We supply caterers who sell hot fillings in edible starch pockets. Pockets baked centrally arrive broken or soft, so our customers want to bake them one at a time at the counter. They need a benchtop pocket baker: a machine with a heated mould that takes a dose of batter, bakes it under its own steam, and opens so that one person can lift out the brittle shell.

The operator works from the front and must see and reach the shell. Hands must be clear whenever anything moves, and a power cut must not leave a hand trapped. The machine stands on a plain bench beside other equipment and has only a mains socket. It is wiped clean between bakes.

We are a small maker of special machines. We have general metalworking, sheet work and assembly, and regular suppliers of castings, mouldings, prints, coatings, springs, electronics and catalogue parts.

| Target | Limit |
|---|---|
| Volume | 10 machines a year |
| Pocket | holds at least 150 ml; at most 120 mm tall and 65 mm thick |
| Pocket wall | 3 to 10 mm everywhere |
| Baking temperature | 210 °C, reached within 20 min |
| Steam in the mould | 0.4 bar held without the joints parting |
| Product on any moving part | up to 100 g |
| Opening or shutting | at most 15 s each |
| Supply | 230 V, 1600 W, detachable IEC C13 cord |
| Space, in every position | 260 mm wide, 500 mm deep, 600 mm high |
| Mass | at most 16 kg |
| Room | up to 40 °C |
| Parts and bought units | €8,000 a machine |
| Standards | IEC 60204-1; food-contact rules |

## Design

**Getting a brittle pocket out**

I start with the shell. A lens-shaped cavity 57 mm thick and 94 mm long at the mouth, 108 mm deep, with a core 100 mm long, gives walls of 3.5 mm at the rim, 5.5 mm low down and 8 mm at the floor. Halfway down the core is about 70 × 39 mm. A lens fills some 0.7 of that rectangle, so the pocket holds about 190 ml.

A one-piece cavity with a plunging core would be simplest, but then the shell has to be pulled out by its 3.5 mm rim. I split the cavity. One half is fixed to the frame, the front half swings forward and down, and a lid lifts the core out. The lens stands 22° out of the parting plane at the mouth and 38° at the floor, so all the way down its tips lie 15 mm in front of and behind it. The parting steps to meet them, otherwise the shell would be undercut.

The core decides how the lid moves. On a plain hinge 168 mm behind and 151 mm above its tip, the core would move 0.9 mm sideways for each millimetre of rise. Its taper frees only 0.11 mm, so it would press into the shell at once. A vertical slide would leave a 210 °C core hanging over the operator's hands. I use a four-bar: an arm, plus a pair of guide links within 1° of parallel to it when shut. The lid first rises almost straight and then travels back. The front half gets the same arrangement and tilts 32° as it opens.

**Holding steam without holding torque**

The front seal encloses about 129 × 123 mm. At 0.4 bar that is 635 N, so I design for 650 N. The lid's seal encloses about 8,900 mm², or 356 N, and I take 400 N. The 100 g of product is 1 N and decides nothing.

A gearmotor on the lower arm's pivot would have to hold 650 N × 137 mm = 89 N m, guide links counted, through every bake. Instead each arm is worked by a rod from an eccentric of 14 mm throw, which stops on a dead centre at both ends. The steam then puts about 2,350 N into the lower rod and nearly 2,000 N into the upper, but no torque on the gears.

A rigid rod at dead centre would either leave a gap or jam on a crumb. Each rod therefore pushes through eight caged disc springs: about 1,900 N caged and 2,700 N clamped, by estimate. At the front half this gives 2,700 × 38/137 = 750 N. Less 70 N for the seal, the faces part at 0.43 bar. The lid parts at about 0.55 bar. A relief valve that opens at 0.25 bar should keep the steam to 0.35 bar at 1 g a second.

The springs are compressed in the last 13° or so of crank travel. That takes 1,900 N × 3.5 mm = 6.7 N m, against 10 N m rated and 25 N m peak from a 12 rpm worm gearmotor. The worm locks itself, so there is no brake. Both linkages use the same motor, crank, strap, spring pin and tool bracket. At ten machines a year this doubles the batch of each, which serves the cost aim.

**One plate in the middle**

Two side frames would need matched bores on either side of a hot mould. I use one 10 mm spine on the centreline, which carries every fixed pivot. The arms are pairs of 5 mm stainless plates that straddle it, and the rods run in windows in its own plane. The body is only 108 mm wide, so the 175 mm mould and the two button pods set the width.

The lower arm's pivot carries 2,700 + 750 = 3,450 N. On two 8 mm bushes, each backed over 4.5 mm by its seat, that is 48 N/mm², which suits dry PTFE-lined bushes. The pivot bolts are hardened 420.

Frame and mould are 6061. The frame is about 3 kg; in steel it would be nearly 9 kg and put the machine over 16 kg. The front half, the heaviest at about 1.7 kg, needs 1.7 × 900 × 190 = 291 kJ, or 10 minutes at 500 W before losses. Three such zones leave 100 W for the rest.

**Keeping the heat in the mould**

The fixed half stands on four steatite spacers in front of a carrier plate. With 2.5 W/m K, 150 K across 357 mm² and 6 mm, they pass about 22 W, and their screws some more. With the mould shut, the polycarbonate side covers come no nearer than 16 mm to the lid and flange, and 14 mm to the fixed half's lower edge, so lid and flange are notched round the tower. Hot aluminium grows, so the guide shafts have ends 0.6 mm eccentric. Turned from outside in slackened clamps, they level lid and front half at baking heat.

Hollow silicone cord, 5 mm in grooves 4.2 mm deep, seals the joints with 16% squeeze. An overflow gutter runs outside the front seal.

**Making ten a year**

Spine, base, back plate and mould are milled from stock, with inside corners sized for ordinary cutters. Arm plates are laser cut, then their pivot holes are reamed in a jig. Moulding tools for covers 216 × 363 mm would never pay back at this volume, so the side covers are milled polycarbonate and the smaller ones printed in clear resin. Lead strips, lead guide, drip hood and relay cover are printed in PA12. Motors, bearings, heaters, valve ball, relays, supply and the small computer are bought.

**Hands and leads**

A guard door would have to clear a front half whose arm swings 89 mm beyond the base, and would add a movement to every bake. I use two start buttons 210 mm apart, both held for either stroke. Releasing them while the mould shuts backs it off to a 25 mm gap. After a power cut a buffer does the same, using an estimated 35 J of its 120 J.

Moving mains leads run in closed silicone looms, clamped at both ends. The front pair slides through a bell-mouthed guide; the lid's has a free loop at each hinge. The moving sensor leads run under strips on the arms. A sloping hood sheds drips past the mains terminals.

**Assembly and service**

The spine comes first, with its dowels, bushes and guide tubes. Then follow carrier and fixed half, base, back plate, drives and arms. Electrics, front half and lid come next, then leads, strips and small covers. The links go on late and the side covers last. The side covers come off with the lid raised, and a hexagon key in each motor's tail winds the mould by hand.

**Against the brief**

- Volume: met; nothing needs a mould or die of its own.
- Pocket: met at about 190 ml, 108 mm tall and 57 mm thick, with walls of 3.5 to 8 mm (3.1 mm with the lid pins' play).
- 210 °C in 20 min: to be tested; 10 min without losses.
- Steam: the weaker joint parts at 0.43 bar by calculation, a pressure reached only if the relief valve is blocked; to be tested, since the margin is small and rests on the spring force.
- Product: met, 100 g on either tool.
- Stroke time: the two full strokes take 5 s at 72°/s. With slow running near shut I expect about 10 s; to be tested.
- Supply: cord met, through a C14 inlet; 1,600 W not shown. With 1,500 W of heaters and the 120 W supply fully loaded the sum would pass 1,600 W. Only a motor or the charging buffer can load it so far, so the controller keeps one 500 W zone off while a motor runs, and for 10 s after the mains comes on. At 80% efficiency the supply then draws 150 W, which makes 1,150 W in all. At other times the electronics take some 20 W, which makes 1,520 W. The 80 W left is 5% of the heaters' rating, so their tolerance has to be agreed.
- Space: not shown until the guard door below and the cord's plug are drawn in. Without them it is 232 mm wide, 440 mm deep and 508 mm high with everything open.
- Mass: about 14.3 kg by the volumes of the parts, without the leads, the guard door and the shield. That leaves 1.7 kg for all three; to be weighed with them.
- Room at 40 °C: missed until a shield is fitted, and then to be tested. I estimate up to 120 °C on the covers, which is all that polycarbonate bears for long. The small covers' resin may soften sooner; its grade must suit. The covers are also too hot to touch there. A bright metal shield must therefore stand between mould and covers, at the price of one more part to wipe. Its air gaps and the guard door's distance from the mould have to be worked out, with the door shut, so that covers and door can be touched and the electronics stay within rating.
- Cost: not costed; quotes have to be added up against the €8,000. Shared drives, laser-cut arms and the absence of moulds serve it.
- Hands clear of all that moves: missed until the guard door below is fitted.
- Trapped hands and power cut: to be tested.
- Standards: not shown. IEC 60204-1 wants an emergency stop within reach; the only stop button is a flush steel one at the back, so a red emergency stop on yellow, with direct-opening contacts, must be fitted in front. Mould coat and seals need food-contact declarations.
- Seeing, reaching, wiping: to be tried from the front. The open halves stand about 70 mm apart below and 145 mm above, at 210 °C, so a glove or lifter has to be chosen.
- Bench: met; rubber feet, vents behind.

Two-hand control doesn't protect a bystander, one hand may span buttons closer than the 260 mm of ISO 13851, and on opening the lower arm closes to about 7 mm from the sill. All three call for the guard door after all: a clear one round the travel of mould and arms, with an interlock that stops the motors while it is open. It costs a movement at every bake, and has to be fitted into the 260 × 500 × 600 mm, open as well as shut.

Two weak spots stay open. Each rod's line lies 15 mm beside its big bearing, so the strap flexes and bends the spring pin at every clamping; the pin is hardened and greased for that, but the fatigue of both has to be worked out. Letting the lid clear the shell depends on levelling the links at baking heat, which takes care on every machine and needs a tried routine.

The model that follows still lacks the guard door, the shield and an emergency stop in front. I won't release the machine until all are drawn in and tried.

design.py (build123d, millimetres) builds the pieces and their assembly, and ends with product, the parts list, where each made piece names the folder of its shop programs. Its other words: bodies: what moves as one, the first standing still; joins: how the copies of a body hold; joints: a tree, each at 0 in the pose drawn; flexible: thin and springy; loops: pins that close a linkage; springs: their two ends; cables: drawn only; order: each copy with the way it comes from, and how far; show: about six seconds of the product at work; tube: a soft hose that may be pinched shut; yearly: how many are made in a year; spec: the ratings, loads, sizes and flows of such a product; drives: what moves each axis; tools: tool points with their payload. Part 1 of 4:

FILE: design.py
"""Benchtop shell baker: a heated three-part mould, worked by two linkages on eccentrics.

x runs from the front to the rear, with 0 on the mould's parting plane; y = 0 is the middle of the spine.
Points with two numbers are (x, z) as seen from the near side; a third number rounds that corner.
"""
import functools
import itertools
import math
from types import SimpleNamespace

from build123d import *


SLOPE = 21  # the ramp, the roof, the covers' band and both motors lean alike


def slanted(along, across):
    """A place measured along the slope and square to it."""
    return polar(polar((0, 0), along, SLOPE), across, SLOPE + 90)


def polar(start, length, angle):
    return start[0] + length * math.cos(math.radians(angle)), start[1] + length * math.sin(math.radians(angle))


def rising(height, x, radius=0):
    """The corner at x on a sloping line that has this height at x = 0."""
    return x, height + x * math.tan(math.radians(SLOPE)), radius


def both_sides(corners):
    """An outline from its half on the +y side."""
    return [*corners, *[(x, -y, *radius) for x, y, *radius in reversed(corners) if y]]


def left_and_right(corners):
    """An outline across the machine, in (y, z), from its half on the +y side."""
    return [*corners, *[(-y, *rest) for y, *rest in reversed(corners)]]


def on(point, way, across=None):
    """A place on a face: its z looks out of the face."""
    return Plane(point, x_dir=across, z_dir=way).location


def xyz(point, y=0):
    return point[0], y, point[1]


def flat(point, y, angle=0):
    """A place parallel to the spine: its z looks at the near side."""
    return Pos(point[0], y, point[1]) * Rot(0, -angle, 0) * Rot(90, 0, 0)


def far(point, y, angle=0):
    """The same, looking at the far side."""
    return flat(point, y, angle) * Rot(0, 180, 0)


def either(point, y):
    return [flat(point, -y), far(point, y)]


UP, DOWN, NEAR, FAR, FORE, AFT = (0, 0, 1), (0, 0, -1), (0, -1, 0), (0, 1, 0), (-1, 0, 0), (1, 0, 0)
SIDES = (-1, 1)  # near, far

# ISO metric threads, clearance holes and screw heads
PITCH = {3: 0.5, 4: 0.7, 5: 0.8, 6: 1, 8: 1.25, 10: 1.5}
CLEAR = {3: 3.4, 4: 4.5, 5: 5.5, 6: 6.6}
CAP_HEAD = {3: (5.5, 2.5), 4: (7, 3), 5: (8.5, 4)}  # ISO 4762: across, socket
PAN_HEAD = {3: (5.6, 2.4), 4: (8, 3.1), 5: (9.5, 3.7), 6: (12, 4.6)}  # ISO 7045: across, high
SUNK_HEAD = {3: (6.72, 2), 4: (8.96, 2.5), 5: (11.2, 3)}  # ISO 10642: across, socket
THIN_NUT = {8: (13, 4), 10: (16, 5)}  # ISO 4035: across flats, high
LEAD_IN = 0.3
CORNER = 6.5  # inside corners of deep pockets
EDGE_BREAK = 0.5  # radius of the upright corners of lid and pods, which a hand meets and no chamfer mill reaches

# Base
FOOT_H, BASE_T = 9, 10
DECK = FOOT_H + BASE_T
FRONT_X, BACK_X, BACK_T = -116, 218, 10
REAR_X = BACK_X + BACK_T
HALF_W, NECK_W, HEAD_W, NOSE_W = 54, 36, 26, 33  # half widths: body, above the band, round the upper arm, round the lower arm
WING_R, WING_Y, HEEL_R = 18, 98, 8
WING_X = FRONT_X + WING_R
WING_TIP = WING_Y + WING_R * (1 + math.sqrt(2))  # where the front edge would meet the 45 degree flank
WAIST_X = FRONT_X + WING_TIP - HALF_W
BASE_PLAN = both_sides([(FRONT_X, WING_TIP, WING_R), (WAIST_X, HALF_W, 15), (REAR_X, HALF_W)])
POD_R, POD_BACK, POD_LEAN, FACET_Z, BUTTON_Z, BUTTON_D = 16, 4, 15, 10, 41, 22
FOOT_D, FOOT_SINK, FOOT_SEAT = 25, 3, 3.4
FRONT_FEET = [on((WING_X, s * WING_Y, FOOT_H + FOOT_SINK), DOWN) for s in SIDES]
REAR_FEET = [on((204, s * 39, FOOT_H + FOOT_SINK), DOWN) for s in SIDES]
SPINE_SCREW_X, SPINE_DOWEL_X = (-98, -40, 60, 130, 195), (-70, 177)
DOWEL_D, DOWEL_L, DOWEL_IN = 4, 12, 6  # ISO 2338
DOWEL_SLOT, DOWEL_ROOM = (DOWEL_D + 2, DOWEL_D + 0.1), DOWEL_L - DOWEL_IN + 1  # the spine carries both its dowels: the front one enters a hole in the base, the rear one a slot
HEEL_SCREWS = [(BACK_X + BACK_T / 2, s * 30) for s in SIDES]
HEEL_SINK = 4.5
WING_SCREWS = [(-104, 44), (-56, 46)]
BASE_POCKET, POCKET_H = [(-110, 9, CORNER), (186, 9, CORNER), (186, 48, CORNER), (-31, 48, 20), (-64, 81, CORNER), (-110, 81, CORNER)], 6  # from below
DRAINS, DRAIN_D = [*[(-10, s * 25) for s in SIDES], (179, 41)], 7  # what runs in at the covers' seam, or off the drip hood, leaves here


def button_seat(side):
    """The middle of a pod's facet; its y is up the facet."""
    out = Vector(-1, side, 0).normalized()
    lean = math.radians(POD_LEAN)
    middle = Vector(WING_X, side * WING_Y, BUTTON_Z) + out * (WING_R - (BUTTON_Z - FACET_Z) * math.tan(lean))
    return Plane(middle, x_dir=Vector(UP).cross(out), z_dir=out * math.cos(lean) + Vector(UP) * math.sin(lean))


# Linkages, as they stand with the mould shut. Each crank is then on a dead centre, so the steam does not load the gearing:
# 650 N on the front half is 2350 N in its rod, 400 N on the lid 1950 N. The lid's four-bar draws the core out without touching the shell.
THROW, ARM_T, ARM_GAP, PIVOT_D = 14, 5, 12, 8
LOWER_AXIS, LOWER_PIVOT, LOWER_PIN, LOWER_TIP, LOWER_EYE, LOWER_GUIDE = (115, 57), (-63, 98), (-61.5, 60), (-96, 231), (-12.5, 175), (-10, 34)
UPPER_AXIS, UPPER_PIVOT, UPPER_PIN, UPPER_TIP, UPPER_EYE, UPPER_GUIDE = (168, 141), (168, 355), (201.5, 348), (2, 344), (60, 365), (193, 376)
LOWER_ARM = [(-126, 244, 24), (-83, 244, 13), (-83, 224, 8), (-88, 214, 6), (-65, 116, 10), (-48.5, 106, 14), (-48.5, 47, 13), (-76, 47, 20), (-112, 76, 40)]
UPPER_ARM = [(-18, 342, 14), (62, 437, 22), (142, 392, 6), (148, 372, 12), (177, 373, 18), (192, 360, 12), (215.5, 362, 13), (215.5, 334, 13), (188, 334, 5),
             (180, 323, 5), (163, 323, 10), (66, 381, 10), (4, 324, 14)]
STRIP_T, STRIP_EDGE, STRIP_SINK, CHANNEL_W, CHANNEL_H = 8, 0.9, 2, 4.6, 5.5
STRIP_NOTCH, NOTCH_FLARE = 10, 20  # the screw at each upper strip's crest lies in a notch, whose flanks open through the edge
BRANCH_NOSE = 0.8  # radius of the wall's end between the far strip's channel and its branch
LOOM_D, LOOM_PLAY, MOUTH_D, MOUTH_L = 5, 0.4, 7.4, 3  # the mains leads that move run in closed silicone sleeves; the far strip's channel has bell mouths
LOWER_STRIP = [(-121, 214, 4), (-105, 218, 2), (-80, 106, 20), (-76, 88, 12), (-63, 84, 1), (-63, 76, 1), (-86, 79, 18), (-100, 100, 20)]
UPPER_STRIP = [(24, 375, 1), (64, 410, 8), (182, 331, 4), (178, 323, 3), (163, 323, 10), (66, 381, 10), (42, 363, 14)]
FAR_STRIP = [(40.5, 389.5, 1), (64, 410, 8), (160, 355, 19), (160, 343), (150, 343, 2), (141, 336, 6), (66, 381, 10), (54, 372, 1)]  # it ends short of both hinges, to leave the loom its loops
LOWER_STRIP_SCREWS, UPPER_STRIP_SCREWS, FAR_STRIP_SCREWS = [(-116, 209), (-93, 99)], [(64, 403), (173, 329)], [(64, 403), (141, 345)]
LOWER_CHANNEL, UPPER_CHANNEL = [(-110, 222), (-84.5, 105, 30), (-82, 89, 12), (-86, 77)], [(32, 363), (66, 392, 15), (146, 342, 15), (149, 327)]
FAR_CHANNEL = [(49, 378.5), (66, 393, 25), (155, 353, 15), (155, 343)]
PIVOT_AF, PIVOT_HEAD, PIVOT_DOME, PIVOT_THREAD, PIVOT_THREAD_L, PIVOT_PLAY = 17, 11, 4, 6, 9, 0.04
PIVOT_GRIP = ARM_GAP + 2 * ARM_T
PIVOT_CORNER, PIVOT_NECK, PIVOT_RELIEF = PIVOT_AF / math.sqrt(3) + 0.2, 4.6, 1.5
DOME_R = (PIVOT_CORNER ** 2 + PIVOT_DOME ** 2) / (2 * PIVOT_DOME)
PIVOT_END, PIVOT_R = -PIVOT_GRIP - PIVOT_THREAD_L, (PIVOT_D - PIVOT_PLAY) / 2
PIVOT_SHANK = [(PIVOT_THREAD / 2 - 0.6, PIVOT_END), (PIVOT_THREAD / 2, PIVOT_END + 0.6), (PIVOT_THREAD / 2, -PIVOT_GRIP), (PIVOT_R - LEAD_IN, -PIVOT_GRIP), (PIVOT_R, LEAD_IN - PIVOT_GRIP), (PIVOT_R, 0)]  # radius, z
BUSH_D, BUSH_SPAN = 10, 9.7  # seat of the flanged bushes 8 x 10, and the width between their flanges
TUBE_D, TUBE_BORE, TUBE_PRESS, TUBE_RELIEF = 22, 14, 0.05, 0.1
SHAFT_BODY, SHAFT_D, SHAFT_PLAY = 12, 10, 0.04
# The guide shafts' ends are eccentric. Turned in the slackened clamps, from outside, they make the links 0.9 shorter to 0.3 longer, which levels the lid
# and the front half at baking heat: these then want 0.3 and 0.4 less than the cold mould as drawn
SHAFT_THROW, SHAFT_SET, SHAFT_SLOT = 0.6, 60, (1.6, 2)
LINK_Y, LINK_T, LINK_R, LINK_BUSH, EYE_D = 66, 10, 9, 8, 6
LOWER_EYE_R, UPPER_EYE_R, EYE_STEP, EYE_STEP_L = 9, 10.5, 2.5, 25
TUBE_HALF = LINK_Y - 1.1  # a bush's flange and 0.1 of end play lie between tube and link
TUBE_R, TUBE_SEAT = (TUBE_D - TUBE_RELIEF) / 2, 5
TUBE_PROFILE = [(TUBE_R - LEAD_IN, TUBE_HALF), (TUBE_R, TUBE_HALF - LEAD_IN), (TUBE_R, TUBE_SEAT + 1), ((TUBE_D + TUBE_PRESS) / 2, TUBE_SEAT)]  # from one end to the press seat
SLIT_W, SLIT_L, SLIT_Y, CLAMP_X = 2, 20, 2.5, 10
FORK_IN, FORK_OUT, SHOULDER_L, SHOULDER_HEAD = LINK_Y - 0.5, LINK_Y + LINK_T + 0.5, 16, 10.5

# Cranks and rods; heights run from the middle of the spine toward the near side
# Both bearings are double-row angular contact ones, as the rod's line lies 15 beside the big one; each has about twice the static rating that its load asks
# The crank covers the motor's screws, so it goes on after the motor, and no anvil can back its bearing. Its journal therefore slides in by hand, up to the shoulder,
# and is bonded to the inner ring with medium-strength retaining compound, which a puller frees; the key takes the torque, and the keeper the thrust
JOURNAL_D, JOURNAL_PLAY, JOURNAL_END, SHOULDER_D, SHOULDER_Z = 20, 0.03, -9.3, 24, 3.5
CRANK_SEAT, CRANK_BEARING_W, CRANK_RINGS, CRANK_LIP = 37, 13, (32, 25), 33  # bearing 3904
ECCENTRIC_D, STRAP_BORE, BIG_BEARING_W, BIG_RINGS, BEARING_Z = 45, 58, 10, (54.4, 48.6), 10  # bearing 3809
COLLAR_D, STRAP_Z, STRAP_LIP, STRAP_D = 48, 8, 55, 66
FACE_Z = BEARING_Z + BIG_BEARING_W
MOTOR_SHAFT, KEY_W, KEY_L, KEY_SINK, KEY_TOP = 10, 3, 25, 1.8, 6.4  # parallel key DIN 6885 3 x 3
EAR_X, EAR_R, TAIL_W, TAIL_TOP, TAIL_FROM, TAIL_END, TAIL_FAR = 34.5, 5, 18, 19, 51, 65, -7.5  # the tail is deep, or its crank would bend the turnbuckle
STRAP_BACK, TAIL_ROOT_R, TAIL_WEB_R, TAIL_WEB_TOP = 6, 8, 30, 16  # the strap's back runs close to the spine, and webs behind the tail's root keep its ring from twisting
HEAD_WAY, HEAD_ROOM = 10, 7  # in the strap's back: the spring pin's head goes in along the one, and turns in the other
INNER_RING_D, INNER_RING_BORE, INNER_RING_T, INNER_SCREW_Y, INNER_SINK, TAB_W, TAB_R, TAB_T = 47.5, 36, 8, 17, 3, 12, 26.5, 2.5
OUTER_RING_T, LOBE_R, LOBE_ANGLE, RING_NICK = 5, 25, 27, (2.5, 0.8)  # nick: wide, deep
KEEPER_FROM, KEEPER_TO, KEEPER_W, KEEPER_T, KEEPER_SCREW_X, KEEPER_PLAY, SHAFT_LAND = 3.6, 29, 11, 3, (14, 24), 0.1, 3
DISC_D, DISC_BORE, DISC_T, DISC_PACKS, STACK_L, SHIM_D, SHIM_T = 20, 10.2, 1.1, 4, 9.8, 16, 1.2  # DIN 2093 A 20, 10.6 long when free; shim DIN 988
THRUST_RING_L = 5  # it bridges the pin's thread relief; the pin's plain guide reaches 2.5 into it, and 1.7 past the free stack
PACK_L, STACK_FROM = STACK_L / DISC_PACKS, TAIL_END + SHIM_T
STUD_D, STUD_PLAY, STUD_L, STUD_PLAIN, STUD_NECK, STUD_RELIEF, STUD_AF, STUD_HEAD, STUD_TAP = 10, 0.08, 49, 27.5, 7.8, 2, 13, 3, 17  # the spring pin
STUD_R, STUD_NECK_R = (STUD_D - STUD_PLAY) / 2, STUD_RELIEF / 2  # it slides in MoS2 grease; its thread relief is bent at each clamping, so it has a round bottom
STUD_PROFILE = [(STUD_D / 2 - 1, -STUD_L), (STUD_D / 2, 1 - STUD_L), (STUD_D / 2, -STUD_PLAIN - STUD_RELIEF)]
BUCKLE_AF, ROD_END_D, ROD_END_L, ROD_BALL, BUCKLE_TAP = 19, 8, 42, 15.88, 22
BUCKLE_BEVEL = [(BUCKLE_AF / 2 - LEAD_IN, 0), (BUCKLE_AF / math.sqrt(3) + 0.1, 1)]
NUT_FROM = STACK_FROM + STACK_L + THRUST_RING_L
BUCKLE_FROM, BUCKLE_SHORT = NUT_FROM + THIN_NUT[STUD_D][1], 24  # where the hexagon starts, and how far it stops short of the pin
# In the gearbox a short worm, 25:1, ends 17 before the output shaft; its wheel stands 12 to the side, and two spur stages, 10:1, lead back to the can's line
GEARBOX_BACK, GEARBOX_NOSE, GEARBOX_W, GEARBOX_H, MOTOR_PITCH = 26, 36, 52, 30, 36
CAN_D, CAN_L, CAN_DEPTH = 36, 54, 8
ENCODER_D, ENCODER_H = 26, 6
HAND_KEY, HAND_KEY_IN, KEY_SLOT = 4, 5, (9, 5.5)  # for service, a hexagon key in the can's tail turns the worm: the lower one through the back plate, the upper one with the far cover off
MOTORS = [(LOWER_AXIS, SLOPE + 180), (UPPER_AXIS, SLOPE)]

# Spine and back plate
SPINE_T = 10
FACE = SPINE_T / 2
RAMP_Z, ROOF_Z, BAND_Z = 141, 317, 171  # heights of the sloping lines at x = 0
FAR_BAND_Z = 303  # the far cover stays wide up to here
THROAT_X, TONGUE_X, TONGUE_TOP, BACK_TOP, NOSE_R, CROWN_R = 74, 53, 294, 382, 42, 25
SADDLE_Z = UPPER_GUIDE[1]  # the upper guide tube lies half sunk in the spine's top, under a cap
SADDLE_R, SADDLE_GAP, SADDLE_T, SADDLE_SCREW_X = 13.5, 0.8, 7.5, 18
SADDLE_CAP = [(-35, SADDLE_GAP), (24.5, SADDLE_GAP), (24.5, SADDLE_T), (-24, SADDLE_T), (-35, 2)]  # from the tube's axis
SADDLE_SCREWS = [(UPPER_GUIDE[0] + s * SADDLE_SCREW_X, 0) for s in SIDES]
SPINE_OUTLINE = [(FRONT_X, DECK), (BACK_X, DECK), (BACK_X, SADDLE_Z), ((SADDLE_Z - ROOF_Z) / math.tan(math.radians(SLOPE)), SADDLE_Z), rising(ROOF_Z, THROAT_X, CROWN_R),
                 (THROAT_X, TONGUE_TOP, CORNER), (TONGUE_X, TONGUE_TOP), rising(RAMP_Z, TONGUE_X, CORNER), rising(RAMP_Z, FRONT_X, NOSE_R)]
LOWER_WINDOW = [(-76, 47, 12), (83, 47, CORNER), (83, 81, CORNER), (0, 86, 40), (-45, 93, 12), (-50, 76, 10), (-76, 75, 12)]
UPPER_WINDOW = [(158, 172, CORNER), (199, 172, CORNER), (203, 250, 40), (209.5, 316, 12), (215, 332, 12), (215, 361, 12), (187, 361, 11), (186, 338, 14), (162, 336, 12)]
CAN_WINDOW = [(-95, -19.5, CORNER), (-30, -19.5, CORNER), (-30, 19.5, CORNER), (-95, 19.5, CORNER)]  # along each motor
BACK_SCREW_Z = (45, 112, 182, 240)
# The front half's two looms slide in a guide with a bell mouth, which is let into the ramp
RAMP_ACROSS, GUIDE_ALONG, GUIDE_Y, GUIDE_SIZE, GUIDE_RIM, GUIDE_PLAY = RAMP_Z * math.cos(math.radians(SLOPE)), 21, 11.2, (22, 24, 14), 2, 0.2
GUIDE_THROAT, GUIDE_BORE, GUIDE_FLARE, GUIDE_SCREW = -8, 6.4, 12.5, (14.5, -12.5)
ON_GUIDE = on(xyz(slanted(GUIDE_ALONG, RAMP_ACROSS), GUIDE_Y), xyz(slanted(0, 1)), xyz(slanted(1, 0)))
GUIDE_POST = slanted(GUIDE_ALONG + GUIDE_SCREW[0], RAMP_ACROSS + GUIDE_SCREW[1])
LEAD_SLOT = [slanted(GUIDE_ALONG + a * (GUIDE_SIZE[0] / 2 + GUIDE_PLAY), RAMP_ACROSS + b * (GUIDE_SIZE[2] + GUIDE_PLAY)) for a, b in ((-1, -1), (1, -1), (1, 1), (-1, 1))]
SPINE_POCKETS = [[(96, 176), (146, 176), (146, 229), (96, 229)], [(119, 284), (152, 284), (152, 364), (119, 351)], LEAD_SLOT]  # on the far side
SPINE_SCREW, SPINE_SINK = (125, 93), 4  # a sunk screw between the motors
BACK_POCKETS = [(8, 49, 54, 182), (8, 49, 242, 296), (8, 31, 306, 374)]  # inside, on the far side: y from, to, z from, to
MAINS_HOLE, SUPPLY_HOLE, LEAD_HOLE_D, LEAD_BORE = slanted(84, 75.5), (112, 156), 16, 13  # lined with nylon bushes
FAN_AT, FAN_S, FAN_T, FAN_PITCH, FAN_BORE, FAN_HUB = (-30.5, 45), 40, 20, 32, 37.4, 22  # y, z
FAN_SCREWS = [(FAN_AT[0] + a * FAN_PITCH / 2, FAN_AT[1] + b * FAN_PITCH / 2) for a in SIDES for b in SIDES]
VENT_SLOTS, VENT_SLOT_W = [(-8, 30), (0, 37), (8, 33), (15.5, 20)], 5  # height above the fan's middle, length
INTAKE_Y, INTAKE_Z, INTAKE_L = 33, range(62, 175, 7), 28  # 2300 mm2, four times the outlet, so that the fan draws the dry air of the rear over the mains parts
KEY_SLOT_AT = (FACE + CAN_DEPTH, LOWER_AXIS[1] + (REAR_X - 2 - LOWER_AXIS[0]) * math.tan(math.radians(SLOPE)))
INLET_AT, INLET_CUT, INLET_PITCH = (28, 210), (27.5, 47.5), 40  # IEC 60320 C14 with switch and fuse
INLET_DEPTH, SOCKET_Y, ROCKER_Y, ROCKER_TILT = 24, 13.5, 14, 9
SWITCH_AT, SWITCH_D, TAB_L = (-27, 193), 16, 7  # at whatever angle the stop switch screws home, its tabs stand beside the sweep of the upper strap's tail
PUSH_BUTTON = {22: SimpleNamespace(head=25, high=2.2, cap=17, travel=3, thread=16, depth=30), 16: SimpleNamespace(head=18, high=2, cap=12, travel=2.5, thread=15, depth=26)}

# Covers
WALL, SEAM_X, SEAM, COVER_EDGE = 3, 2, 0.2, 1.5
LAP_X, LAP_Z = BACK_X - SEAM - WALL, 72  # above the fan, the near cover has a lip that lies on the back plate
STEP_FROM, STEP_TO = 9, 22.5  # the slanted step from the nose to the body, along the slope
WELL_D, WELL_FLOOR, WELL_BOSS = 7, 3.5, 9
SIDE_WELLS, SHOULDER_WELLS = [(19, 37), (160, 28), (212.5, 309), (91, 338)], [(-43, 115), (-108, 29)]
ARM_SLOT_Y, RIB_Y, LEAD_NOTCH_Y = HEAD_W - WALL, 20, 43
TUBE_ROOM, TUBE_FLARE = TUBE_D / 2 + 1, 30  # the notch round the upper tube opens forward, so that the cover comes off past the raised link
TUBE_FRONT, TUBE_REAR, TUBE_UNDER = UPPER_GUIDE[0] - TUBE_ROOM * math.tan(math.radians(45 - TUBE_FLARE / 2)), UPPER_GUIDE[0] + TUBE_ROOM, UPPER_GUIDE[1] - TUBE_ROOM
TUBE_LIP = TUBE_FRONT - (rising(ROOF_Z, TUBE_FRONT)[1] - TUBE_UNDER) / (1 / math.tan(math.radians(TUBE_FLARE)) + math.tan(math.radians(SLOPE)))
COVER_OUTLINE = [(SEAM_X, DECK), (BACK_X - SEAM, DECK), (BACK_X - SEAM, BACK_TOP), (TUBE_REAR, BACK_TOP), (TUBE_REAR, TUBE_UNDER, TUBE_ROOM),
                 (TUBE_FRONT, TUBE_UNDER, TUBE_ROOM), rising(ROOF_Z, TUBE_LIP), rising(ROOF_Z, THROAT_X, CROWN_R), rising(RAMP_Z, THROAT_X, 10), rising(RAMP_Z, SEAM_X)]
COVER_SILL = [(28, 46, 8.5), (28, DECK + WALL, CORNER), (154, DECK + WALL, CORNER), (154, 34.5, 6), (166, 34.5, 6), (166, DECK + WALL, CORNER), (REAR_X, DECK + WALL)]
COVER_THROAT = [rising(RAMP_Z - WALL, THROAT_X + WALL, 13), rising(RAMP_Z - WALL, -10)]
COVER_ROOM = [(-10, 46), *COVER_SILL, (REAR_X, 300), (164, 300, 10), (114, 329, CORNER), (THROAT_X + WALL, 329, CORNER), *COVER_THROAT]
COVER_NOSE = [(-10, 46), (30, 46), rising(RAMP_Z - WALL, 30), rising(RAMP_Z - WALL, -10)]
COVER_HEAD = [(60, 332), (115, 332, 10), (165, 303, 12), (REAR_X, 303), (REAR_X, 400), (60, 400)]
ARM_ROOM = [(102, 339.5, CORNER), (165, 303, CORNER), (205, 303, CORNER), (205, 318, 7), (REAR_X, 318), (REAR_X, BACK_TOP - WALL), (185, BACK_TOP - WALL), rising(ROOF_Z - WALL, 185), rising(ROOF_Z - WALL, 102, CORNER)]
ARM_SLOT = [(104, 346, CORNER), (185, 346, CORNER), (185, 400), (104, 400)]
NEAR_GAPS, FAR_GAPS = [(122, 208, RIB_Y)], [(104, 165, RIB_Y), (150, 208, 13)]  # rod and leads pass under the step: x from, to, half width
SILL_END = 173  # behind it the far cover has no floor, for the drain and the base's earth lug
SILL_GAP = (36, FACE_Z + OUTER_RING_T + 3)  # the near cover's floor is open under the lower strap and its ring: long, half width
LIP_GAP = (SWITCH_D / 2 + 1 - SWITCH_AT[0], SWITCH_D + 8)  # its lip is notched round the stop switch: half width, high
LOWER_SLOTS = [(14, 62, (-54, 105)), (ARM_SLOT_Y, 73, (-68, 100))]  # for the lower arm and for its strip: half width, sill, rear end
LEAD_NOTCH = [(20, 130, CORNER), (42, 130, CORNER), (42, 170), (20, 170)]
WING_TOP, WING_KNEE, WING_LOW, WING_WALL = 57, -92, 38, 2.5

# Mould; its own z = 0 is the face that the lid lies on
MOULD_TOP, MOULD_H, MOULD_W, MOULD_REAR, FLANGE_T, PLATE_T = 304, 140, 175, 72, 6, 12
EDGE = MOULD_W / 2
CAVITY_Y, CAVITY_H, CAVITY_TIP_R, CAVITY_FLOOR_R, CORE_L = 6, 108, 7, 5, 100
SHELL_T, SHELL_LOW = 3.5, 5.5  # the baked wall at the rim and at the bottom. The shell has 93 cm3, so a dose of 65 g of mix (60 cm3) leaves a third to foam into
HORN_H, HORN_NEAR, HORN_FAR, HORN_Z, HORN_R, HORN_PLAY, HORN_LEAD_IN = 15, -45, 60, -116, 6, 0.4, 1
MOUTH, FLOOR = (37, 28.5), (19.5, 18.5)  # the lens: its tips from the middle along y, and its half thickness
CORD_D, CORD_BORE, GROOVE_W, GROOVE_H, GUTTER_W = 5, 3.5, 4.8, 4.2, 5.5  # thin-walled tube of 50 Shore A: squeezed by 16%, it takes 0.2 N a mm, and presses with 1.1 bar
SEAL_U, GUTTER_U = (64.5, -123, 12), (77, -133, 24)  # half width, bottom, corner
LID_SEAL = [(-38.5, 42, 25), (-38.5, -42, 25), (0, -72, 25), (29, -55, 15), (29, -18, 30), (48, 5, 25), (48, 43, 20), (0, 72, 25)]
BACK_STEPS = [(64, 25), (44, 44)]  # half width and thickness of the fixed half
BACK_POCKET, BACK_FLOOR = [(14, -116, CORNER), (14, -10, CORNER)], 33  # less metal to heat
REBATE_X, REBATE_Z = 21, -130  # the rebate keeps the hot half 14 above the covers' roof
HEAT_GAP = 16  # of air between the polycarbonate covers and the hot rear edges of lid and flange
NOTCH_X, FLANGE_NOTCH_Y = THROAT_X - HEAT_GAP, 62  # both are notched round the tower
FAR_NOTCH_Y, FAR_NOTCH_R = HALF_W + HEAT_GAP, 13  # the far cover has its full width at their height, so both notches reach further on that side
RIB_X, RIB_W, VALLEY_X, LOBE_X, RIM_X = -57, 7, -46, -51, -3
LOBES = [(VALLEY_X, RIB_W, 4.5), (VALLEY_X, 23, 4.5), (LOBE_X, 28, 12), (LOBE_X, 48, 13), (-35, 48, 4.5), (-24, 73, 40), (RIM_X, 81, 4.5), (RIM_X, EDGE)]
FLUTES, FLUTE_R = [(-27, 52), (-21, 59), (-15, 65), (-9, 72), (RIM_X, 78)], 4.2  # floor x, inner y
LUG_X, LUG_TOP, LUG_R = -24, -118, 11
FORK_FLOOR = -1.2  # in mid-stroke the links lean toward it, at any setting of the guide shaft
SEAT_X, SEAT_TOP, BAR_TOP, BAR_LOW, BAR_W, MOAT_W = -69, -18, -71, -89, 26, 33
VALLEY_W, COVE = 21, 3.5
VALLEY_FLOOR, VALLEY_POCKETS = -43, [(-FLANGE_T, -38), (-59, BAR_TOP)]  # above and below the thermocouple's boss
VALLEY = [(VALLEY_W, -FLANGE_T, COVE), (VALLEY_W, BAR_TOP + 2 * COVE), (MOAT_W, BAR_TOP + 2 * COVE, COVE), (MOAT_W, BAR_LOW - 2 * COVE, COVE), (VALLEY_W, BAR_LOW - 2 * COVE), (VALLEY_W, -MOULD_H)]
RIB = [(RIB_W, BAR_TOP), (RIB_W, -FLANGE_T, COVE), (RIB_W + LOBES[0][2], -FLANGE_T), (RIB_W + LOBES[0][2], 0)]
SEAT = [(BAR_W, BAR_LOW, 2), (BAR_W, BAR_TOP, 2), (RIB_W, BAR_TOP, COVE), (RIB_W, SEAT_TOP, 2)]  # for the bracket
RECESSES = [(-33, BAR_LOW), (-17, -121)]  # between the lobes: floor x, top z
HEATER_D, CORE_HEATER_D, HEATER_L, FUSE_D, FUSE_L = 10, 16, 100, 6, 25  # each zone has 500 W, against up to 300 W that the open lid and core lose at baking heat
PROBE_D, PROBE_SHORT, PROBE_LONG, PROBE_SCREW, PROBE_FLANGE, PROBE_H = 3, 12, 30, 8, 1.5, 6
LUG_T, LUG_L, LUG_TUBE, LUG_BORE, EARTH_D = 1.6, 14, 3.6, 1.9, 3  # earth lugs and wires of 1.5 mm2
GRIP_T, GRIP_W, GRIP_LEG, GRIP_FLAT, GRIP_R, GRIP_WAIST, GRIP_WINGS = 1, 9, 6, 3, 3.5, 5.5, (7, 13)  # the front half's lead clamps
LINER_T, LINER_LIP, LINER_FLARE, LINER_GRIP = 1.5, 0.8, 1.5, 0.1  # the silicone liners of all clamps and clips
LID_T, PAD_T, PAD_X, PAD_Y, LID_RECESS, LID_RECESS_AT = 13, 18, 42, 54.5, (11, 3), (33, -46)
LUG_H, BRACKET_T, WEB_R, STEM_L, ARCH = 27, 5, 13, 55, (5, 18, 11)  # arch: from, to, high
BRACKET_SCREWS = [(33, 0), (-7, -19), (-7, 19)]
STEM_PAD, STEM_PAD_T, BRACKET_WASHER_T, SCALLOP_R = 43, 8, 0.7, 9
CLEVIS_R, CLEVIS_BASE, CLEVIS_KNEE, CLEVIS_EDGE, CLEVIS_BOSS, CLEVIS_CORNER = 10, 6, 28, 2, 9, 2.1
CLEVIS_SCREWS = [(x, s * y) for s in SIDES for x, y in ((52, 60), (56, 82))]  # the inner ones stand ahead of the lid's notch
LID_PINS, LID_PIN_D, LID_PIN_IN, LID_PIN_HOLE = [(65, s * 76) for s in SIDES], 6, 11, 6.8
CORE_SCREWS, CORE_DOWELS, CORE_SINK = [(-9, -24), (10, 35)], [(10, 4), (3, 26)], 5.5
ON_LENS = Pos(0, CAVITY_Y) * Rot(0, 0, math.degrees(math.atan2(MOUTH[0], HORN_H)))
CORE_SEAL, CORE_GROOVE_W, CORE_GROOVE_H = both_sides([(-43, 0, 6.5), (-18, 19, 25), (18, 19, 25), (43, 0, 6.5)]), 2, 1.15  # O-ring 57 x 1.5 round all holes in the core
VENT_AT, VENT_D, VENT_AF, VENT_FLANGE_D, VENT_FLANGE_T, VENT_H, VENT_PORT = (7, -46), 28, 25, 31, 4, 21, 4
VENT_EAR, VENT_TURN, VENT_CAP_T, VENT_RING_T, VENT_DISH, VENT_PINS = 19, 50, 6, 6, (19, 1), (6, 3.2, 3)  # pin holes: pitch radius, across, deep
VENT_LUG, VENT_LUG_TURN, VENT_LUG_HOLE = (23, 7), 110, (20.5, 2.5)  # reach and width; where its cross hole lies, and how wide it is
VENT_SEAT, VENT_GUIDE, VENT_THREAD, VENT_TAP, VENT_CAP_IN, VENT_NOSE, VENT_POCKET, VENT_POCKET_D = 3, 7.8, 10, 12, 13.5, 8.5, 11.5, 5.8
VENT_BALL, VENT_SPRING_D, VENT_WIRE, VENT_COILS, VENT_SPRING_FREE = 6, 5.6, 0.35, 11, 16  # it opens at 0.25 bar and passes 1 g of steam a second at 0.35
VENT_PITCH, VENT_RELIEF, VENT_THREAD_END, VENT_OUTLET, VENT_SLOT = 1, 1.5, 11, 4.2, (4, 2.5)
VENT_SPIGOT = [(VENT_NOSE / 2, -VENT_CAP_IN), (VENT_NOSE / 2, -VENT_THREAD_END), (VENT_THREAD / 2, (VENT_THREAD - VENT_NOSE) / 2 - VENT_THREAD_END), (VENT_THREAD / 2, 0)]
ORING_BORE, ORING_CORD, ORING_SINK, STEAM_WAY, STEAM_WAY_W, STEAM_WAY_H = 8, 1.5, 1.2, (-4, -33), 7, 2
TRAP_D, TRAP_H = 24, 8  # batter that follows the steam settles under the valve, and is wiped off the open mould
VENT_BALL_Z = VENT_SEAT + math.sqrt(VENT_BALL ** 2 - VENT_PORT ** 2) / 2
VENT_SPRING_Z = VENT_BALL_Z + math.sqrt(VENT_BALL ** 2 - (VENT_SPRING_D - 2 * VENT_WIRE) ** 2) / 2
VENT_SPRING_L = VENT_H - VENT_CAP_IN + VENT_POCKET - VENT_SPRING_Z
VENT_LIFT = VENT_H - VENT_CAP_IN - math.sqrt(VENT_BALL ** 2 - VENT_POCKET_D ** 2) / 2 - VENT_BALL_Z
CARRIER_T, CARRIER_W, CARRIER_Z, SPACER_T, SPACER_D, SPACER_L = 5, 74, (171, 293), 4, 12, 6
CARRIER_X = TONGUE_X - CARRIER_T
CARRIER_SCREW_Z, MOUNT_SCREWS = (185, 232, 280), [(s * 24, z) for s in SIDES for z in (208, 262)]


def heating(face, way, heaters, retainers, fuse, earth, probe, d=HEATER_D):
    """The places of one zone's heaters, their retaining screws, its thermal fuse, its earth screw and its thermocouple."""
    spots = lambda points: [on((x, y, face), way) for x, y in points]
    return SimpleNamespace(d=d, heaters=spots(heaters), retainers=spots(retainers), fuse=spots([fuse])[0], earth=on((*earth[0], face), way, earth[1]), probe=probe)


FIXED_HEAT = heating(REBATE_Z, DOWN, [(32, s * 36) for s in SIDES], [(32, s * 27) for s in SIDES], (32, 19.5), ((37.5, -15), FAR), on((27.5, -9, REBATE_Z), DOWN, NEAR))
FRONT_HEAT = heating(-MOULD_H, DOWN, [(-39, s * 36) for s in SIDES], [(-30, s * 36) for s in SIDES], (-22.5, 36), ((-9, -29), FORE), on((VALLEY_X, -14, -53), FORE, UP))
CORE_HEAT = heating(LID_T, UP, [(-6.5, 1)], [(-8, 13)], (-8, 20.5), ((-30, 29), AFT), on((-10, -13, LID_T), UP, FORE), CORE_HEATER_D)

# Electrics
STANDOFF_H, BOARD_T = 8, 1.6
BOARD_AT = (80, 165)
BOARD_OUTLINE = [(0, 0, 2), (28, 0, 2), (48, 18, 2), (48, 40, 2), (70, 40, 2), (70, 127, 2), (0, 127, 2)]
BOARD_HOLES = [(64, 121), (20, 82), (40, 24), (5, 121), (10, 5)]
PLUGS = {"supply": (11, 17), "lower motor": (28, 17), "upper motor": (41, 34), "lower encoder": (5, 45), "upper encoder": (5, 59), "relays": (5, 72), "near start": (5, 84),
         "front probe": (5, 94), "fixed probe": (5, 102), "core probe": (5, 110), "coil": (18.5, 42), "fan": (56, 45), "stop": (65, 44), "far start": (22, 6)}
PI_AT, PI_LEAN, PI_HOLES, PI_T, SOCKET_H, HEADER_H, PIN_PITCH = (33, 52), -4, (23, 58), 1.2, 8.5, 2.5, 2.54  # Raspberry Pi Zero, 2 x 20 header at 2.54
SUPPLY_AT, SUPPLY_SIZE, SUPPLY_HOLES = (117, 191), (76.2, 50.8), (69.9, 44.5)  # 3 x 2 inch open frame
SSR_AT, SSR_SIZE, SSR_PITCH = [slanted(s, 103.5) for s in (42, 66, 90)], (24, 21, 13), 31
RELAY_AT, RELAY_SIZE, RELAY_PITCH, RELAY_TABS = (28.5, 269), (32, 27, 24), 42, (-11, -2, 13)  # y, z on the back plate; mains in, mains out and, 15 from them, the coil
EARTH_AT, EARTH_SCREW = (208, 165), 4
# Earth straps, each end as a lug's place and its way: from the spine to the lower arm, the back plate and the base; the upper arm has a branch of the lid's earth
SPINE_LUGS, ARM_LUGS = [((-74, 28), 180), ((186, 45), 0), ((204, 32), 180)], [((-67, 80), 170), ((122, 355), 150)]
BACK_LUG, BASE_LUG, ARM_BRANCH = (40, 45), (200, 23), [polar(ARM_LUGS[1][0], LUG_L + 6, ARM_LUGS[1][1]), (90, 382)]  # y, z; x, y; x, z
BUFFER_AT, BUFFER_SIZE, BUFFER_PITCH, BUFFER_TABS = (59, 35), (42, 22, 28), 50, (-3, -13)  # its store backs the mould off after a power cut
# The heaters' terminals stand high in the tower, behind the mould and away from every seam and notch; each zone has a plug of its own
TERMINALS_AT, TERMINALS_SIZE, TERMINALS_EAR, EAR_T, SOCKET_ROW, FEED_ROW = (113, 252), (68, 24, 14), -16.5, 2, -4, 8
SOCKETS, FEEDS = {"front": 22, "fixed": 0, "core": -22}, {"front": 24, "fixed": 18, "core": 12, "neutral": -6, "earth": -15}
PLUG_SIZE, PLUG_NOSE, PLUG_PLAY, ENTRY_H, ENTRY_D = (20.4, 14, 16), (20.2, 8.6, 7.8), 0.2, (3.5, 8, 12.5), 3.4
POLES = {"switched": 7.5, "fused": 2.5, "neutral": -2.5, "earth": -7.5}
CLIP_T, CLIP_W, CLIP_REACH, SMALL_CLIP, LARGE_CLIP = 0.8, 10, 11.5, LOOM_D, 2 * LOOM_D  # lined P-clips and the lead clamps take the pull at both ends of the looms
CLIP_SCREWS, CLIP_TURNS, LID_CLIP = [(110, 304.5), slanted(66, 112)], (-80, SLOPE + 90), Pos(-8.5, 48.5, LID_T) * Rot(0, 0, -40)
# A hood, sealed against the spine, leads what drips through the arm's slot past the terminals and the power supply; its origin is its low, rear end
HOOD_AT, HOOD_SLOPE, HOOD_L, HOOD_W, HOOD_T, HOOD_EDGE, HOOD_SKIRT, HOOD_SCREW_X, HOOD_SCREW_DROP = (160, 268), 10, 82, 45, 2, 3.5, 8, (6.5, 72), 7
ON_HOOD, HOOD_SEAL = far(HOOD_AT, FACE, -HOOD_SLOPE), [(2.5, 0), (HOOD_L - 2.5, 0)]
HOOD_SCREWS = [polar(polar(HOOD_AT, x, 180 - HOOD_SLOPE), HOOD_SCREW_DROP, -90 - HOOD_SLOPE) for x in HOOD_SCREW_X]
BAY = [(16, 128, 3), (108, 128, 3), (108, 62, 5), (68, 66, 10), (16, 87, 3)]  # along and across the slope
BAY_H, BAY_WALL, BAY_SCREWS, BAY_WAY = 24.5, 2, [slanted(23, 92), slanted(101, 70)], slanted(108, 112)
BAY_SEAL = [(*slanted(s, t), r) for s, t, r in ((104.5, 125.6, 0), (18.4, 125.6, 5), (18.4, 90, 0))]  # it keeps drips from running in behind the cover
BAY_RIM, BAY_GROOVE, BAY_CORD = (5, 4), (2.8, 2.1), 3
CLEAT_AT, CLEAT_SCREW, CLEAT_H, CAM_Z, CAM_T, CAM_R, CAM_HOLE = (101, 305), (-14, 11), 19, 22, 6, 15, (7, 5)


def pair(middle, pitch, angle):
    return [polar(middle, s * pitch / 2, angle) for s in SIDES]


BOARD_POSTS = [(BOARD_AT[0] + x, BOARD_AT[1] + z) for x, z in BOARD_HOLES]
SUPPLY_POSTS = [(SUPPLY_AT[0] + a * SUPPLY_HOLES[0] / 2, SUPPLY_AT[1] + b * SUPPLY_HOLES[1] / 2) for a in SIDES for b in SIDES]
SSR_SCREWS = [p for middle in SSR_AT for p in pair(middle, SSR_PITCH, SLOPE + 90)]
RELAY_SCREWS, TERMINALS_SCREWS = pair(RELAY_AT, RELAY_PITCH, 90), pair(polar(TERMINALS_AT, TERMINALS_EAR, 90), 2 * SOCKETS["front"], 0)
BUFFER_SCREWS = pair(BUFFER_AT, BUFFER_PITCH, 0)
CLEAT_SCREWS = [CLEAT_AT, (CLEAT_AT[0] + CLEAT_SCREW[0], CLEAT_AT[1] + CLEAT_SCREW[1])]
MOTOR_SCREWS = [flat(axis, -FACE, turn) * Pos(a * MOTOR_PITCH / 2, b * MOTOR_PITCH / 2) for axis, turn in MOTORS for a in SIDES for b in SIDES]


def heading(a, b):
    return math.degrees(math.atan2(b[1] - a[1], b[0] - a[0]))


def elbow(a, reach_a, b, reach_b, hand):
    """Where two links from a and b meet, left (1) or right (-1) of the line between them."""
    span = math.dist(a, b)
    return polar(a, reach_a, heading(a, b) + hand * math.degrees(math.acos((reach_a ** 2 + span ** 2 - reach_b ** 2) / (2 * reach_a * span))))


def carried(old, new, angle):
    return Pos(new[0], 0, new[1]) * Rot(0, -angle, 0) * Pos(-old[0], 0, -old[1])


def opened(axis, pivot, pin, tip, eye, guide, hand):
    """One linkage, opened as far as its crank takes it."""
    k = SimpleNamespace(axis=axis, pivot=pivot, guide=guide, rod=math.dist(axis, pin) - THROW)
    k.pin = elbow(pivot, math.dist(pivot, pin), axis, k.rod - THROW, -hand)
    k.turn = (heading(pivot, k.pin) - heading(pivot, pin) + 180) % 360 - 180
    k.tip = polar(pivot, math.dist(pivot, tip), heading(pivot, tip) + k.turn)
    k.eye = elbow(k.tip, math.dist(tip, eye), guide, math.dist(guide, eye), 1)
    k.shaft_end = polar(guide, SHAFT_THROW, heading(guide, k.eye) + SHAFT_SET)
    k.link = math.dist(k.shaft_end, k.eye)
    k.tilt = heading(k.tip, k.eye) - heading(tip, eye)
    k.stroke = (heading(axis, pin) - heading(k.pin, axis)) % 360
    k.big_end = polar(axis, THROW, heading(k.pin, axis))
    k.on_crank = flat(axis, 0, heading(k.pin, axis))
    k.on_rod = flat(k.big_end, 0, heading(axis, k.pin))
    k.on_shaft = flat(guide, 0, heading(guide, k.shaft_end))
    k.on_arm = carried(pivot, pivot, k.turn)
    k.on_tool = carried(tip, k.tip, k.tilt) * Pos(0, 0, MOULD_TOP)
    return k


LOWER = opened(LOWER_AXIS, LOWER_PIVOT, LOWER_PIN, LOWER_TIP, LOWER_EYE, LOWER_GUIDE, 1)
UPPER = opened(UPPER_AXIS, UPPER_PIVOT, UPPER_PIN, UPPER_TIP, UPPER_EYE, UPPER_GUIDE, -1)
LINKAGES = (LOWER, UPPER)
ON_FIXED, ON_FRONT, ON_LID = Pos(0, 0, MOULD_TOP), LOWER.on_tool, UPPER.on_tool

FRONT_SEAT = on((SEAT_X, 0, LOWER_TIP[1] - MOULD_TOP), FORE, UP)
LID_SEAT = on((UPPER_TIP[0], 0, LID_T), UP, FORE)
FRONT_EYE, CLEVIS_EYE = (LOWER_EYE[0], LOWER_EYE[1] - MOULD_TOP), (UPPER_EYE[0], UPPER_EYE[1] - MOULD_TOP - PAD_T)
VENT_SEAT_AT = Pos(*VENT_AT, LID_T) * Rot(0, 0, VENT_TURN)
ON_TOP, FROM_TOP = (Align.CENTER, Align.CENTER, Align.MIN), (Align.CENTER, Align.CENTER, Align.MAX)


# Sketching and drilling
def path(corners, origin=(0, 0), closed=True):
    """A line through corners (x, y), or (x, y, radius) where one is rounded."""
    points, turns, edges = [Vector(c[0] - origin[0], c[1] - origin[1]) for c in corners], [], []
    for k, (here, corner) in enumerate(zip(points, corners)):
        back, ahead = (points[k - 1] - here).normalized(), (points[(k + 1) % len(points)] - here).normalized()
        radius, half = (*corner, 0)[2], math.radians(back.get_angle(ahead)) / 2
        if radius:
            run = radius / math.tan(half)
            turns.append([here + back * run, here + (back + ahead).normalized() * (radius / math.sin(half) - radius), here + ahead * run])
        else:
            turns.append([here])
    for turn, following in zip(turns, turns[1:] + turns[:closed]):
        if len(turn) == 3:
            edges.append(Edge.make_three_point_arc(*turn))
        if (following[0] - turn[-1]).length > 1e-6:
            edges.append(Edge.make_line(turn[-1], following[0]))
    return Wire(edges)


def outline(corners, origin=(0, 0)):
    return Face(path(corners, origin))


def band(corners, width):
    """A band of even width along a closed outline."""
    middle = path(corners)
    return Face(middle.offset_2d(width / 2), [middle.offset_2d(-width / 2)])


def track(corners, width):
    """A band of even width, with round ends, along an open line."""
    return Face(path(corners, closed=False).offset_2d(width / 2))


def u_shape(half, bottom, radius, top=20):
    return [(-half, top), (-half, bottom, radius), (half, bottom, radius), (half, top)]


def lens(reach, half, inset=0):
    """The cavity's section: two flat arcs between round tips, which lie on the two steps of the parting."""
    long, tip, half = math.hypot(HORN_H, reach), CAVITY_TIP_R - inset, half - inset
    radius = (long ** 2 + half ** 2 - tip ** 2) / (2 * (half - tip))
    x, y = long * radius / (radius - tip), (radius - half) * tip / (radius - tip)
    arcs = [[(s * x, s * y), (0, s * half), (-s * x, s * y)] for s in SIDES] + [[(s * x, y), (s * (long + tip), 0), (s * x, -y)] for s in SIDES]
    face = Face(Wire([Edge.make_three_point_arc(*arcs[k]) for k in (0, 3, 1, 2)]))
    return Pos(0, CAVITY_Y) * Rot(0, 0, heading((0, 0), (HORN_H, reach))) * face


def drill(d, depth):
    """A hole into the face, at each place that is open."""
    Cylinder(d / 2, depth, align=FROM_TOP, mode=Mode.SUBTRACT)


def seat(d, depth):
    """A bore that fits something, with its lead-in."""
    drill(d, depth)
    Cone(d / 2, d / 2 + LEAD_IN, LEAD_IN, align=FROM_TOP, mode=Mode.SUBTRACT)


def tap(d, depth, fine=None):
    """A blind thread; the drill goes two pitches deeper."""
    pitch = fine or PITCH[d]
    drill(d, depth)
    drill(d - pitch, depth + 2 * pitch)


def countersink(d, depth):
    drill(CLEAR[d], depth)
    Cone(CLEAR[d] / 2, SUNK_HEAD[d][0] / 2, (SUNK_HEAD[d][0] - CLEAR[d]) / 2, align=FROM_TOP, mode=Mode.SUBTRACT)


def drill_heating(zone, probe_length, drop=0):
    """The bores of one heating zone; drop is how far its face lies above the piece."""
    below = lambda places: [p * Pos(0, 0, -drop) for p in places]
    with Locations(*below(zone.heaters)):
        seat(zone.d, HEATER_L - drop + 0.5)
    with Locations(*below([zone.fuse])):
        seat(FUSE_D + 0.1, FUSE_L - drop + 0.5)
    with Locations(*below([zone.probe])):
        drill(PROBE_D + 0.1, probe_length - drop + 0.5)
    if not drop:
        with Locations(*zone.retainers, zone.earth):
            tap(4, 8.5)
        with Locations(zone.probe * Pos(PROBE_SCREW, 0)):
            tap(3, 7.5)


# The frame
def make_base():
    with BuildPart() as pod:
        with BuildSketch(button_seat(-1)):
            add(outline([(-POD_R, -BUTTON_Z), (POD_R, -BUTTON_Z), (POD_R, POD_R, POD_R), (-POD_R, POD_R, POD_R)]))
        extrude(amount=-2 * WING_R)
        with BuildSketch(Plane.XY.offset(FOOT_H)):
            add(outline(BASE_PLAN))
            with Locations(Pos(WING_X, -WING_Y) * Rot(0, 0, 45) * Pos(POD_BACK, 0)):
                Rectangle(3 * WING_R, 3 * WING_R, align=(Align.MAX, Align.CENTER), mode=Mode.INTERSECT)
        extrude(amount=2 * BUTTON_Z, mode=Mode.INTERSECT)
        fillet(pod.faces().sort_by(Axis((0, 0, 0), (1, 1, 0)))[-1].edges().sort_by(Axis.Z)[1:], EDGE_BREAK)  # round the pod's back
    with BuildPart() as base:
        with BuildSketch(Plane.XY.offset(FOOT_H)):
            add(outline(BASE_PLAN))
        extrude(amount=BASE_T)
        fillet(base.edges().group_by(Axis.X)[-1].sort_by(Axis.Z)[0], HEEL_R)
        add([pod.part, pod.part.mirror(Plane.XZ)])
        with Locations(*[button_seat(s) for s in SIDES]):
            Box(4 * POD_R, 2 * BUTTON_Z, WING_R, align=ON_TOP, mode=Mode.SUBTRACT)  # the facet
            drill(BUTTON_D, WING_R)  # M22 x 1
        with BuildSketch(Plane.XY.offset(FOOT_H)):
            add([outline([(x, s * y, r) for x, y, r in BASE_POCKET[::s]]) for s in SIDES])
        extrude(amount=POCKET_H, mode=Mode.SUBTRACT)
        with Locations(*FRONT_FEET, *REAR_FEET):
            Cylinder(FOOT_D / 2 + 0.2, FOOT_SINK, align=ON_TOP, mode=Mode.SUBTRACT)
        with Locations(*FRONT_FEET):
            tap(5, 8)
        with Locations(*REAR_FEET):
            drill(5, BASE_T)
        with Locations(*[on((x, 0, FOOT_H), DOWN) for x in SPINE_SCREW_X]):
            countersink(5, BASE_T)
        with Locations((SPINE_DOWEL_X[0], 0, DECK)):
            seat(DOWEL_D + 0.05, DOWEL_ROOM)
        with BuildSketch(Plane.XY.offset(DECK)):
            with Locations((SPINE_DOWEL_X[1], 0)):
                SlotOverall(*DOWEL_SLOT)
        extrude(amount=-DOWEL_ROOM, mode=Mode.SUBTRACT)
        with Locations(*[on((x, y, FOOT_H), DOWN) for x, y in HEEL_SCREWS]):
            drill(CLEAR[4], BASE_T)
            drill(7.5, HEEL_SINK)
        with Locations(*[(x, s * y, DECK) for x, y in WING_SCREWS for s in SIDES]):
            drill(3, BASE_T)
        with Locations(*[(*p, DECK) for p in DRAINS]):
            drill(DRAIN_D, BASE_T)
        with Locations((*BASE_LUG, DECK)):
            drill(EARTH_SCREW, BASE_T)
    return base.part


def make_spine():
    with BuildPart() as spine:
        with BuildSketch(Plane.XZ):
            add(outline(SPINE_OUTLINE))
            with Locations(UPPER_GUIDE):
                Circle((TUBE_D + TUBE_PRESS) / 2, mode=Mode.SUBTRACT)
            add([outline(LOWER_WINDOW), outline(UPPER_WINDOW)], mode=Mode.SUBTRACT)
            with Locations(*[Pos(*axis) * Rot(0, 0, turn) for axis, turn in MOTORS]):
                add(outline(CAN_WINDOW), mode=Mode.SUBTRACT)
        extrude(amount=FACE, both=True)
        with BuildSketch(Plane.XZ.offset(POCKET_H - FACE)):
            add([outline([(*p, CORNER) for p in corners]) for corners in SPINE_POCKETS])
        extrude(amount=-POCKET_H, mode=Mode.SUBTRACT)
        for places, d in (((LOWER_AXIS, UPPER_AXIS), CRANK_LIP), ([MAINS_HOLE, SUPPLY_HOLE], LEAD_HOLE_D), ([EARTH_AT, *[at for at, _ in SPINE_LUGS], *CLIP_SCREWS, SPINE_SCREW], EARTH_SCREW),
                          (SIDE_WELLS + SHOULDER_WELLS + BOARD_POSTS + SUPPLY_POSTS + SSR_SCREWS + TERMINALS_SCREWS + BUFFER_SCREWS + HOOD_SCREWS + BAY_SCREWS + CLEAT_SCREWS + [GUIDE_POST], 3)):
            with Locations(*[flat(p, -FACE) for p in places]):
                drill(d, SPINE_T)
        with Locations(flat(SPINE_SCREW, -FACE)):
            drill(9, SPINE_SINK)
        with Locations(*[p for pivot in (LOWER_PIVOT, UPPER_PIVOT) for p in either(pivot, BUSH_SPAN / 2)]):
            Cylinder(8, FACE, align=ON_TOP, mode=Mode.SUBTRACT)  # spot faces for the bushes' flanges
            seat(BUSH_D, BUSH_SPAN)
        with Locations(flat(LOWER_GUIDE, -FACE)):
            seat(TUBE_D, SPINE_T)
        with Locations(*[(*p, SADDLE_Z) for p in SADDLE_SCREWS]):
            tap(5, 9)
        with Locations(*[far(p, FACE) for p in (LOWER_AXIS, UPPER_AXIS)]):
            seat(CRANK_SEAT, FACE + SHOULDER_Z)
        with Locations(*MOTOR_SCREWS):
            countersink(4, SPINE_T)
        with Locations(*[on((x, 0, DECK), DOWN) for x in SPINE_SCREW_X], *[on((BACK_X, 0, z), AFT) for z in BACK_SCREW_Z]):
            tap(5, 11.5)
        with Locations(*[on((TONGUE_X, 0, z), FORE) for z in CARRIER_SCREW_Z]):
            tap(5, 16.5)
        with Locations(*[on((x, 0, DECK), DOWN) for x in SPINE_DOWEL_X]):
            seat(DOWEL_D, DOWEL_IN + 0.5)
    return spine.part


def make_tube_cap():
    """Its two screws draw it down on the upper guide tube."""
    with BuildPart() as cap:
        with BuildSketch() as side:
            Circle(SADDLE_R)
            split(bisect_by=Plane.XZ.offset(-SADDLE_GAP), keep=Keep.BOTTOM)
            add(outline(SADDLE_CAP))
            fillet([v for v in side.vertices() if abs(v.Y - SADDLE_T) < 0.01 and abs(v.X) < SADDLE_R], 2.1)
            Circle((TUBE_D + TUBE_PRESS) / 2, mode=Mode.SUBTRACT)
        extrude(amount=FACE, both=True)
        with Locations(*[on((s * SADDLE_SCREW_X, SADDLE_T, 0), FAR) for s in SIDES]):
            drill(CLEAR[5], SADDLE_T)
    return cap.part


def make_back_plate():
    shoulder = rising(BAND_Z, BACK_X)[1]
    edge = lambda s, z: [(s * HALF_W, DECK), (s * HALF_W, z), (s * NECK_W, z + HALF_W - NECK_W, CORNER), (s * NECK_W, BACK_TOP)][::s]
    with BuildPart() as plate:
        with BuildSketch(Plane.YZ.offset(BACK_X)):
            add(outline(edge(1, FAR_BAND_Z) + edge(-1, shoulder)))
            with Locations(INLET_AT):
                RectangleRounded(*INLET_CUT, 2, mode=Mode.SUBTRACT)
            for height, length in VENT_SLOTS:
                with Locations((FAN_AT[0], FAN_AT[1] + height)):
                    SlotOverall(length, VENT_SLOT_W, mode=Mode.SUBTRACT)
            with Locations(*[(INTAKE_Y, z) for z in INTAKE_Z]):
                SlotOverall(INTAKE_L, VENT_SLOT_W, mode=Mode.SUBTRACT)
            with Locations(KEY_SLOT_AT):
                SlotOverall(*KEY_SLOT, rotation=90, mode=Mode.SUBTRACT)
        extrude(amount=BACK_T)
        with BuildSketch(Plane.YZ.offset(BACK_X)):
            add([outline([(low, z0, CORNER), (high, z0, CORNER), (high, z1, CORNER), (low, z1, CORNER)]) for low, high, z0, z1 in BACK_POCKETS])
        extrude(amount=POCKET_H, mode=Mode.SUBTRACT)
        with Locations(*[on((REAR_X, 0, z), AFT) for z in BACK_SCREW_Z]):
            countersink(5, BACK_T)
        with Locations(*[on((REAR_X, y, z), AFT) for y, z in FAN_SCREWS + RELAY_SCREWS + pair(INLET_AT, INLET_PITCH, 0)]):
            drill(3, BACK_T)
        with Locations(on((REAR_X, *SWITCH_AT), AFT)):
            drill(SWITCH_D, BACK_T)  # M16 x 1
        with Locations(on((REAR_X, *BACK_LUG), AFT)):
            drill(EARTH_SCREW, BACK_T)
        with Locations(*[on((x, y, DECK), DOWN) for x, y in HEEL_SCREWS]):
            tap(4, 8)
    return plate.part


def make_carrier():
    """It stands between the spine's tongue and the fixed half, as mount and heat shield."""
    with BuildPart() as carrier:
        with BuildSketch():
            with Locations((0, sum(CARRIER_Z) / 2)):
                RectangleRounded(CARRIER_W, CARRIER_Z[1] - CARRIER_Z[0], 10)
        extrude(amount=CARRIER_T)
        with Locations(*[(0, z, CARRIER_T) for z in CARRIER_SCREW_Z]):
            countersink(5, CARRIER_T)
        with Locations(*[(y, z, CARRIER_T) for y, z in MOUNT_SCREWS]):
            drill(CLEAR[5], CARRIER_T)
    return carrier.part


# The covers
def nose_step(inset=0):
    """What the slanted step takes off the near side, with the nose in front of it."""
    with BuildPart() as step:
        with BuildSketch(Plane((0, 0, 0), x_dir=(slanted(1, 0)[0], 0, slanted(1, 0)[1]), z_dir=(slanted(0, 1)[0], 0, slanted(0, 1)[1]))):
            beyond = STEP_TO + (STEP_TO - STEP_FROM) / (HALF_W - NOSE_W) * WALL
            add(outline([(-150, -NOSE_W), (STEP_FROM, -NOSE_W), (beyond, -HALF_W - WALL), (-150, -HALF_W - WALL)], origin=(-inset / 2, -inset)))
        extrude(amount=200)
    return step.part
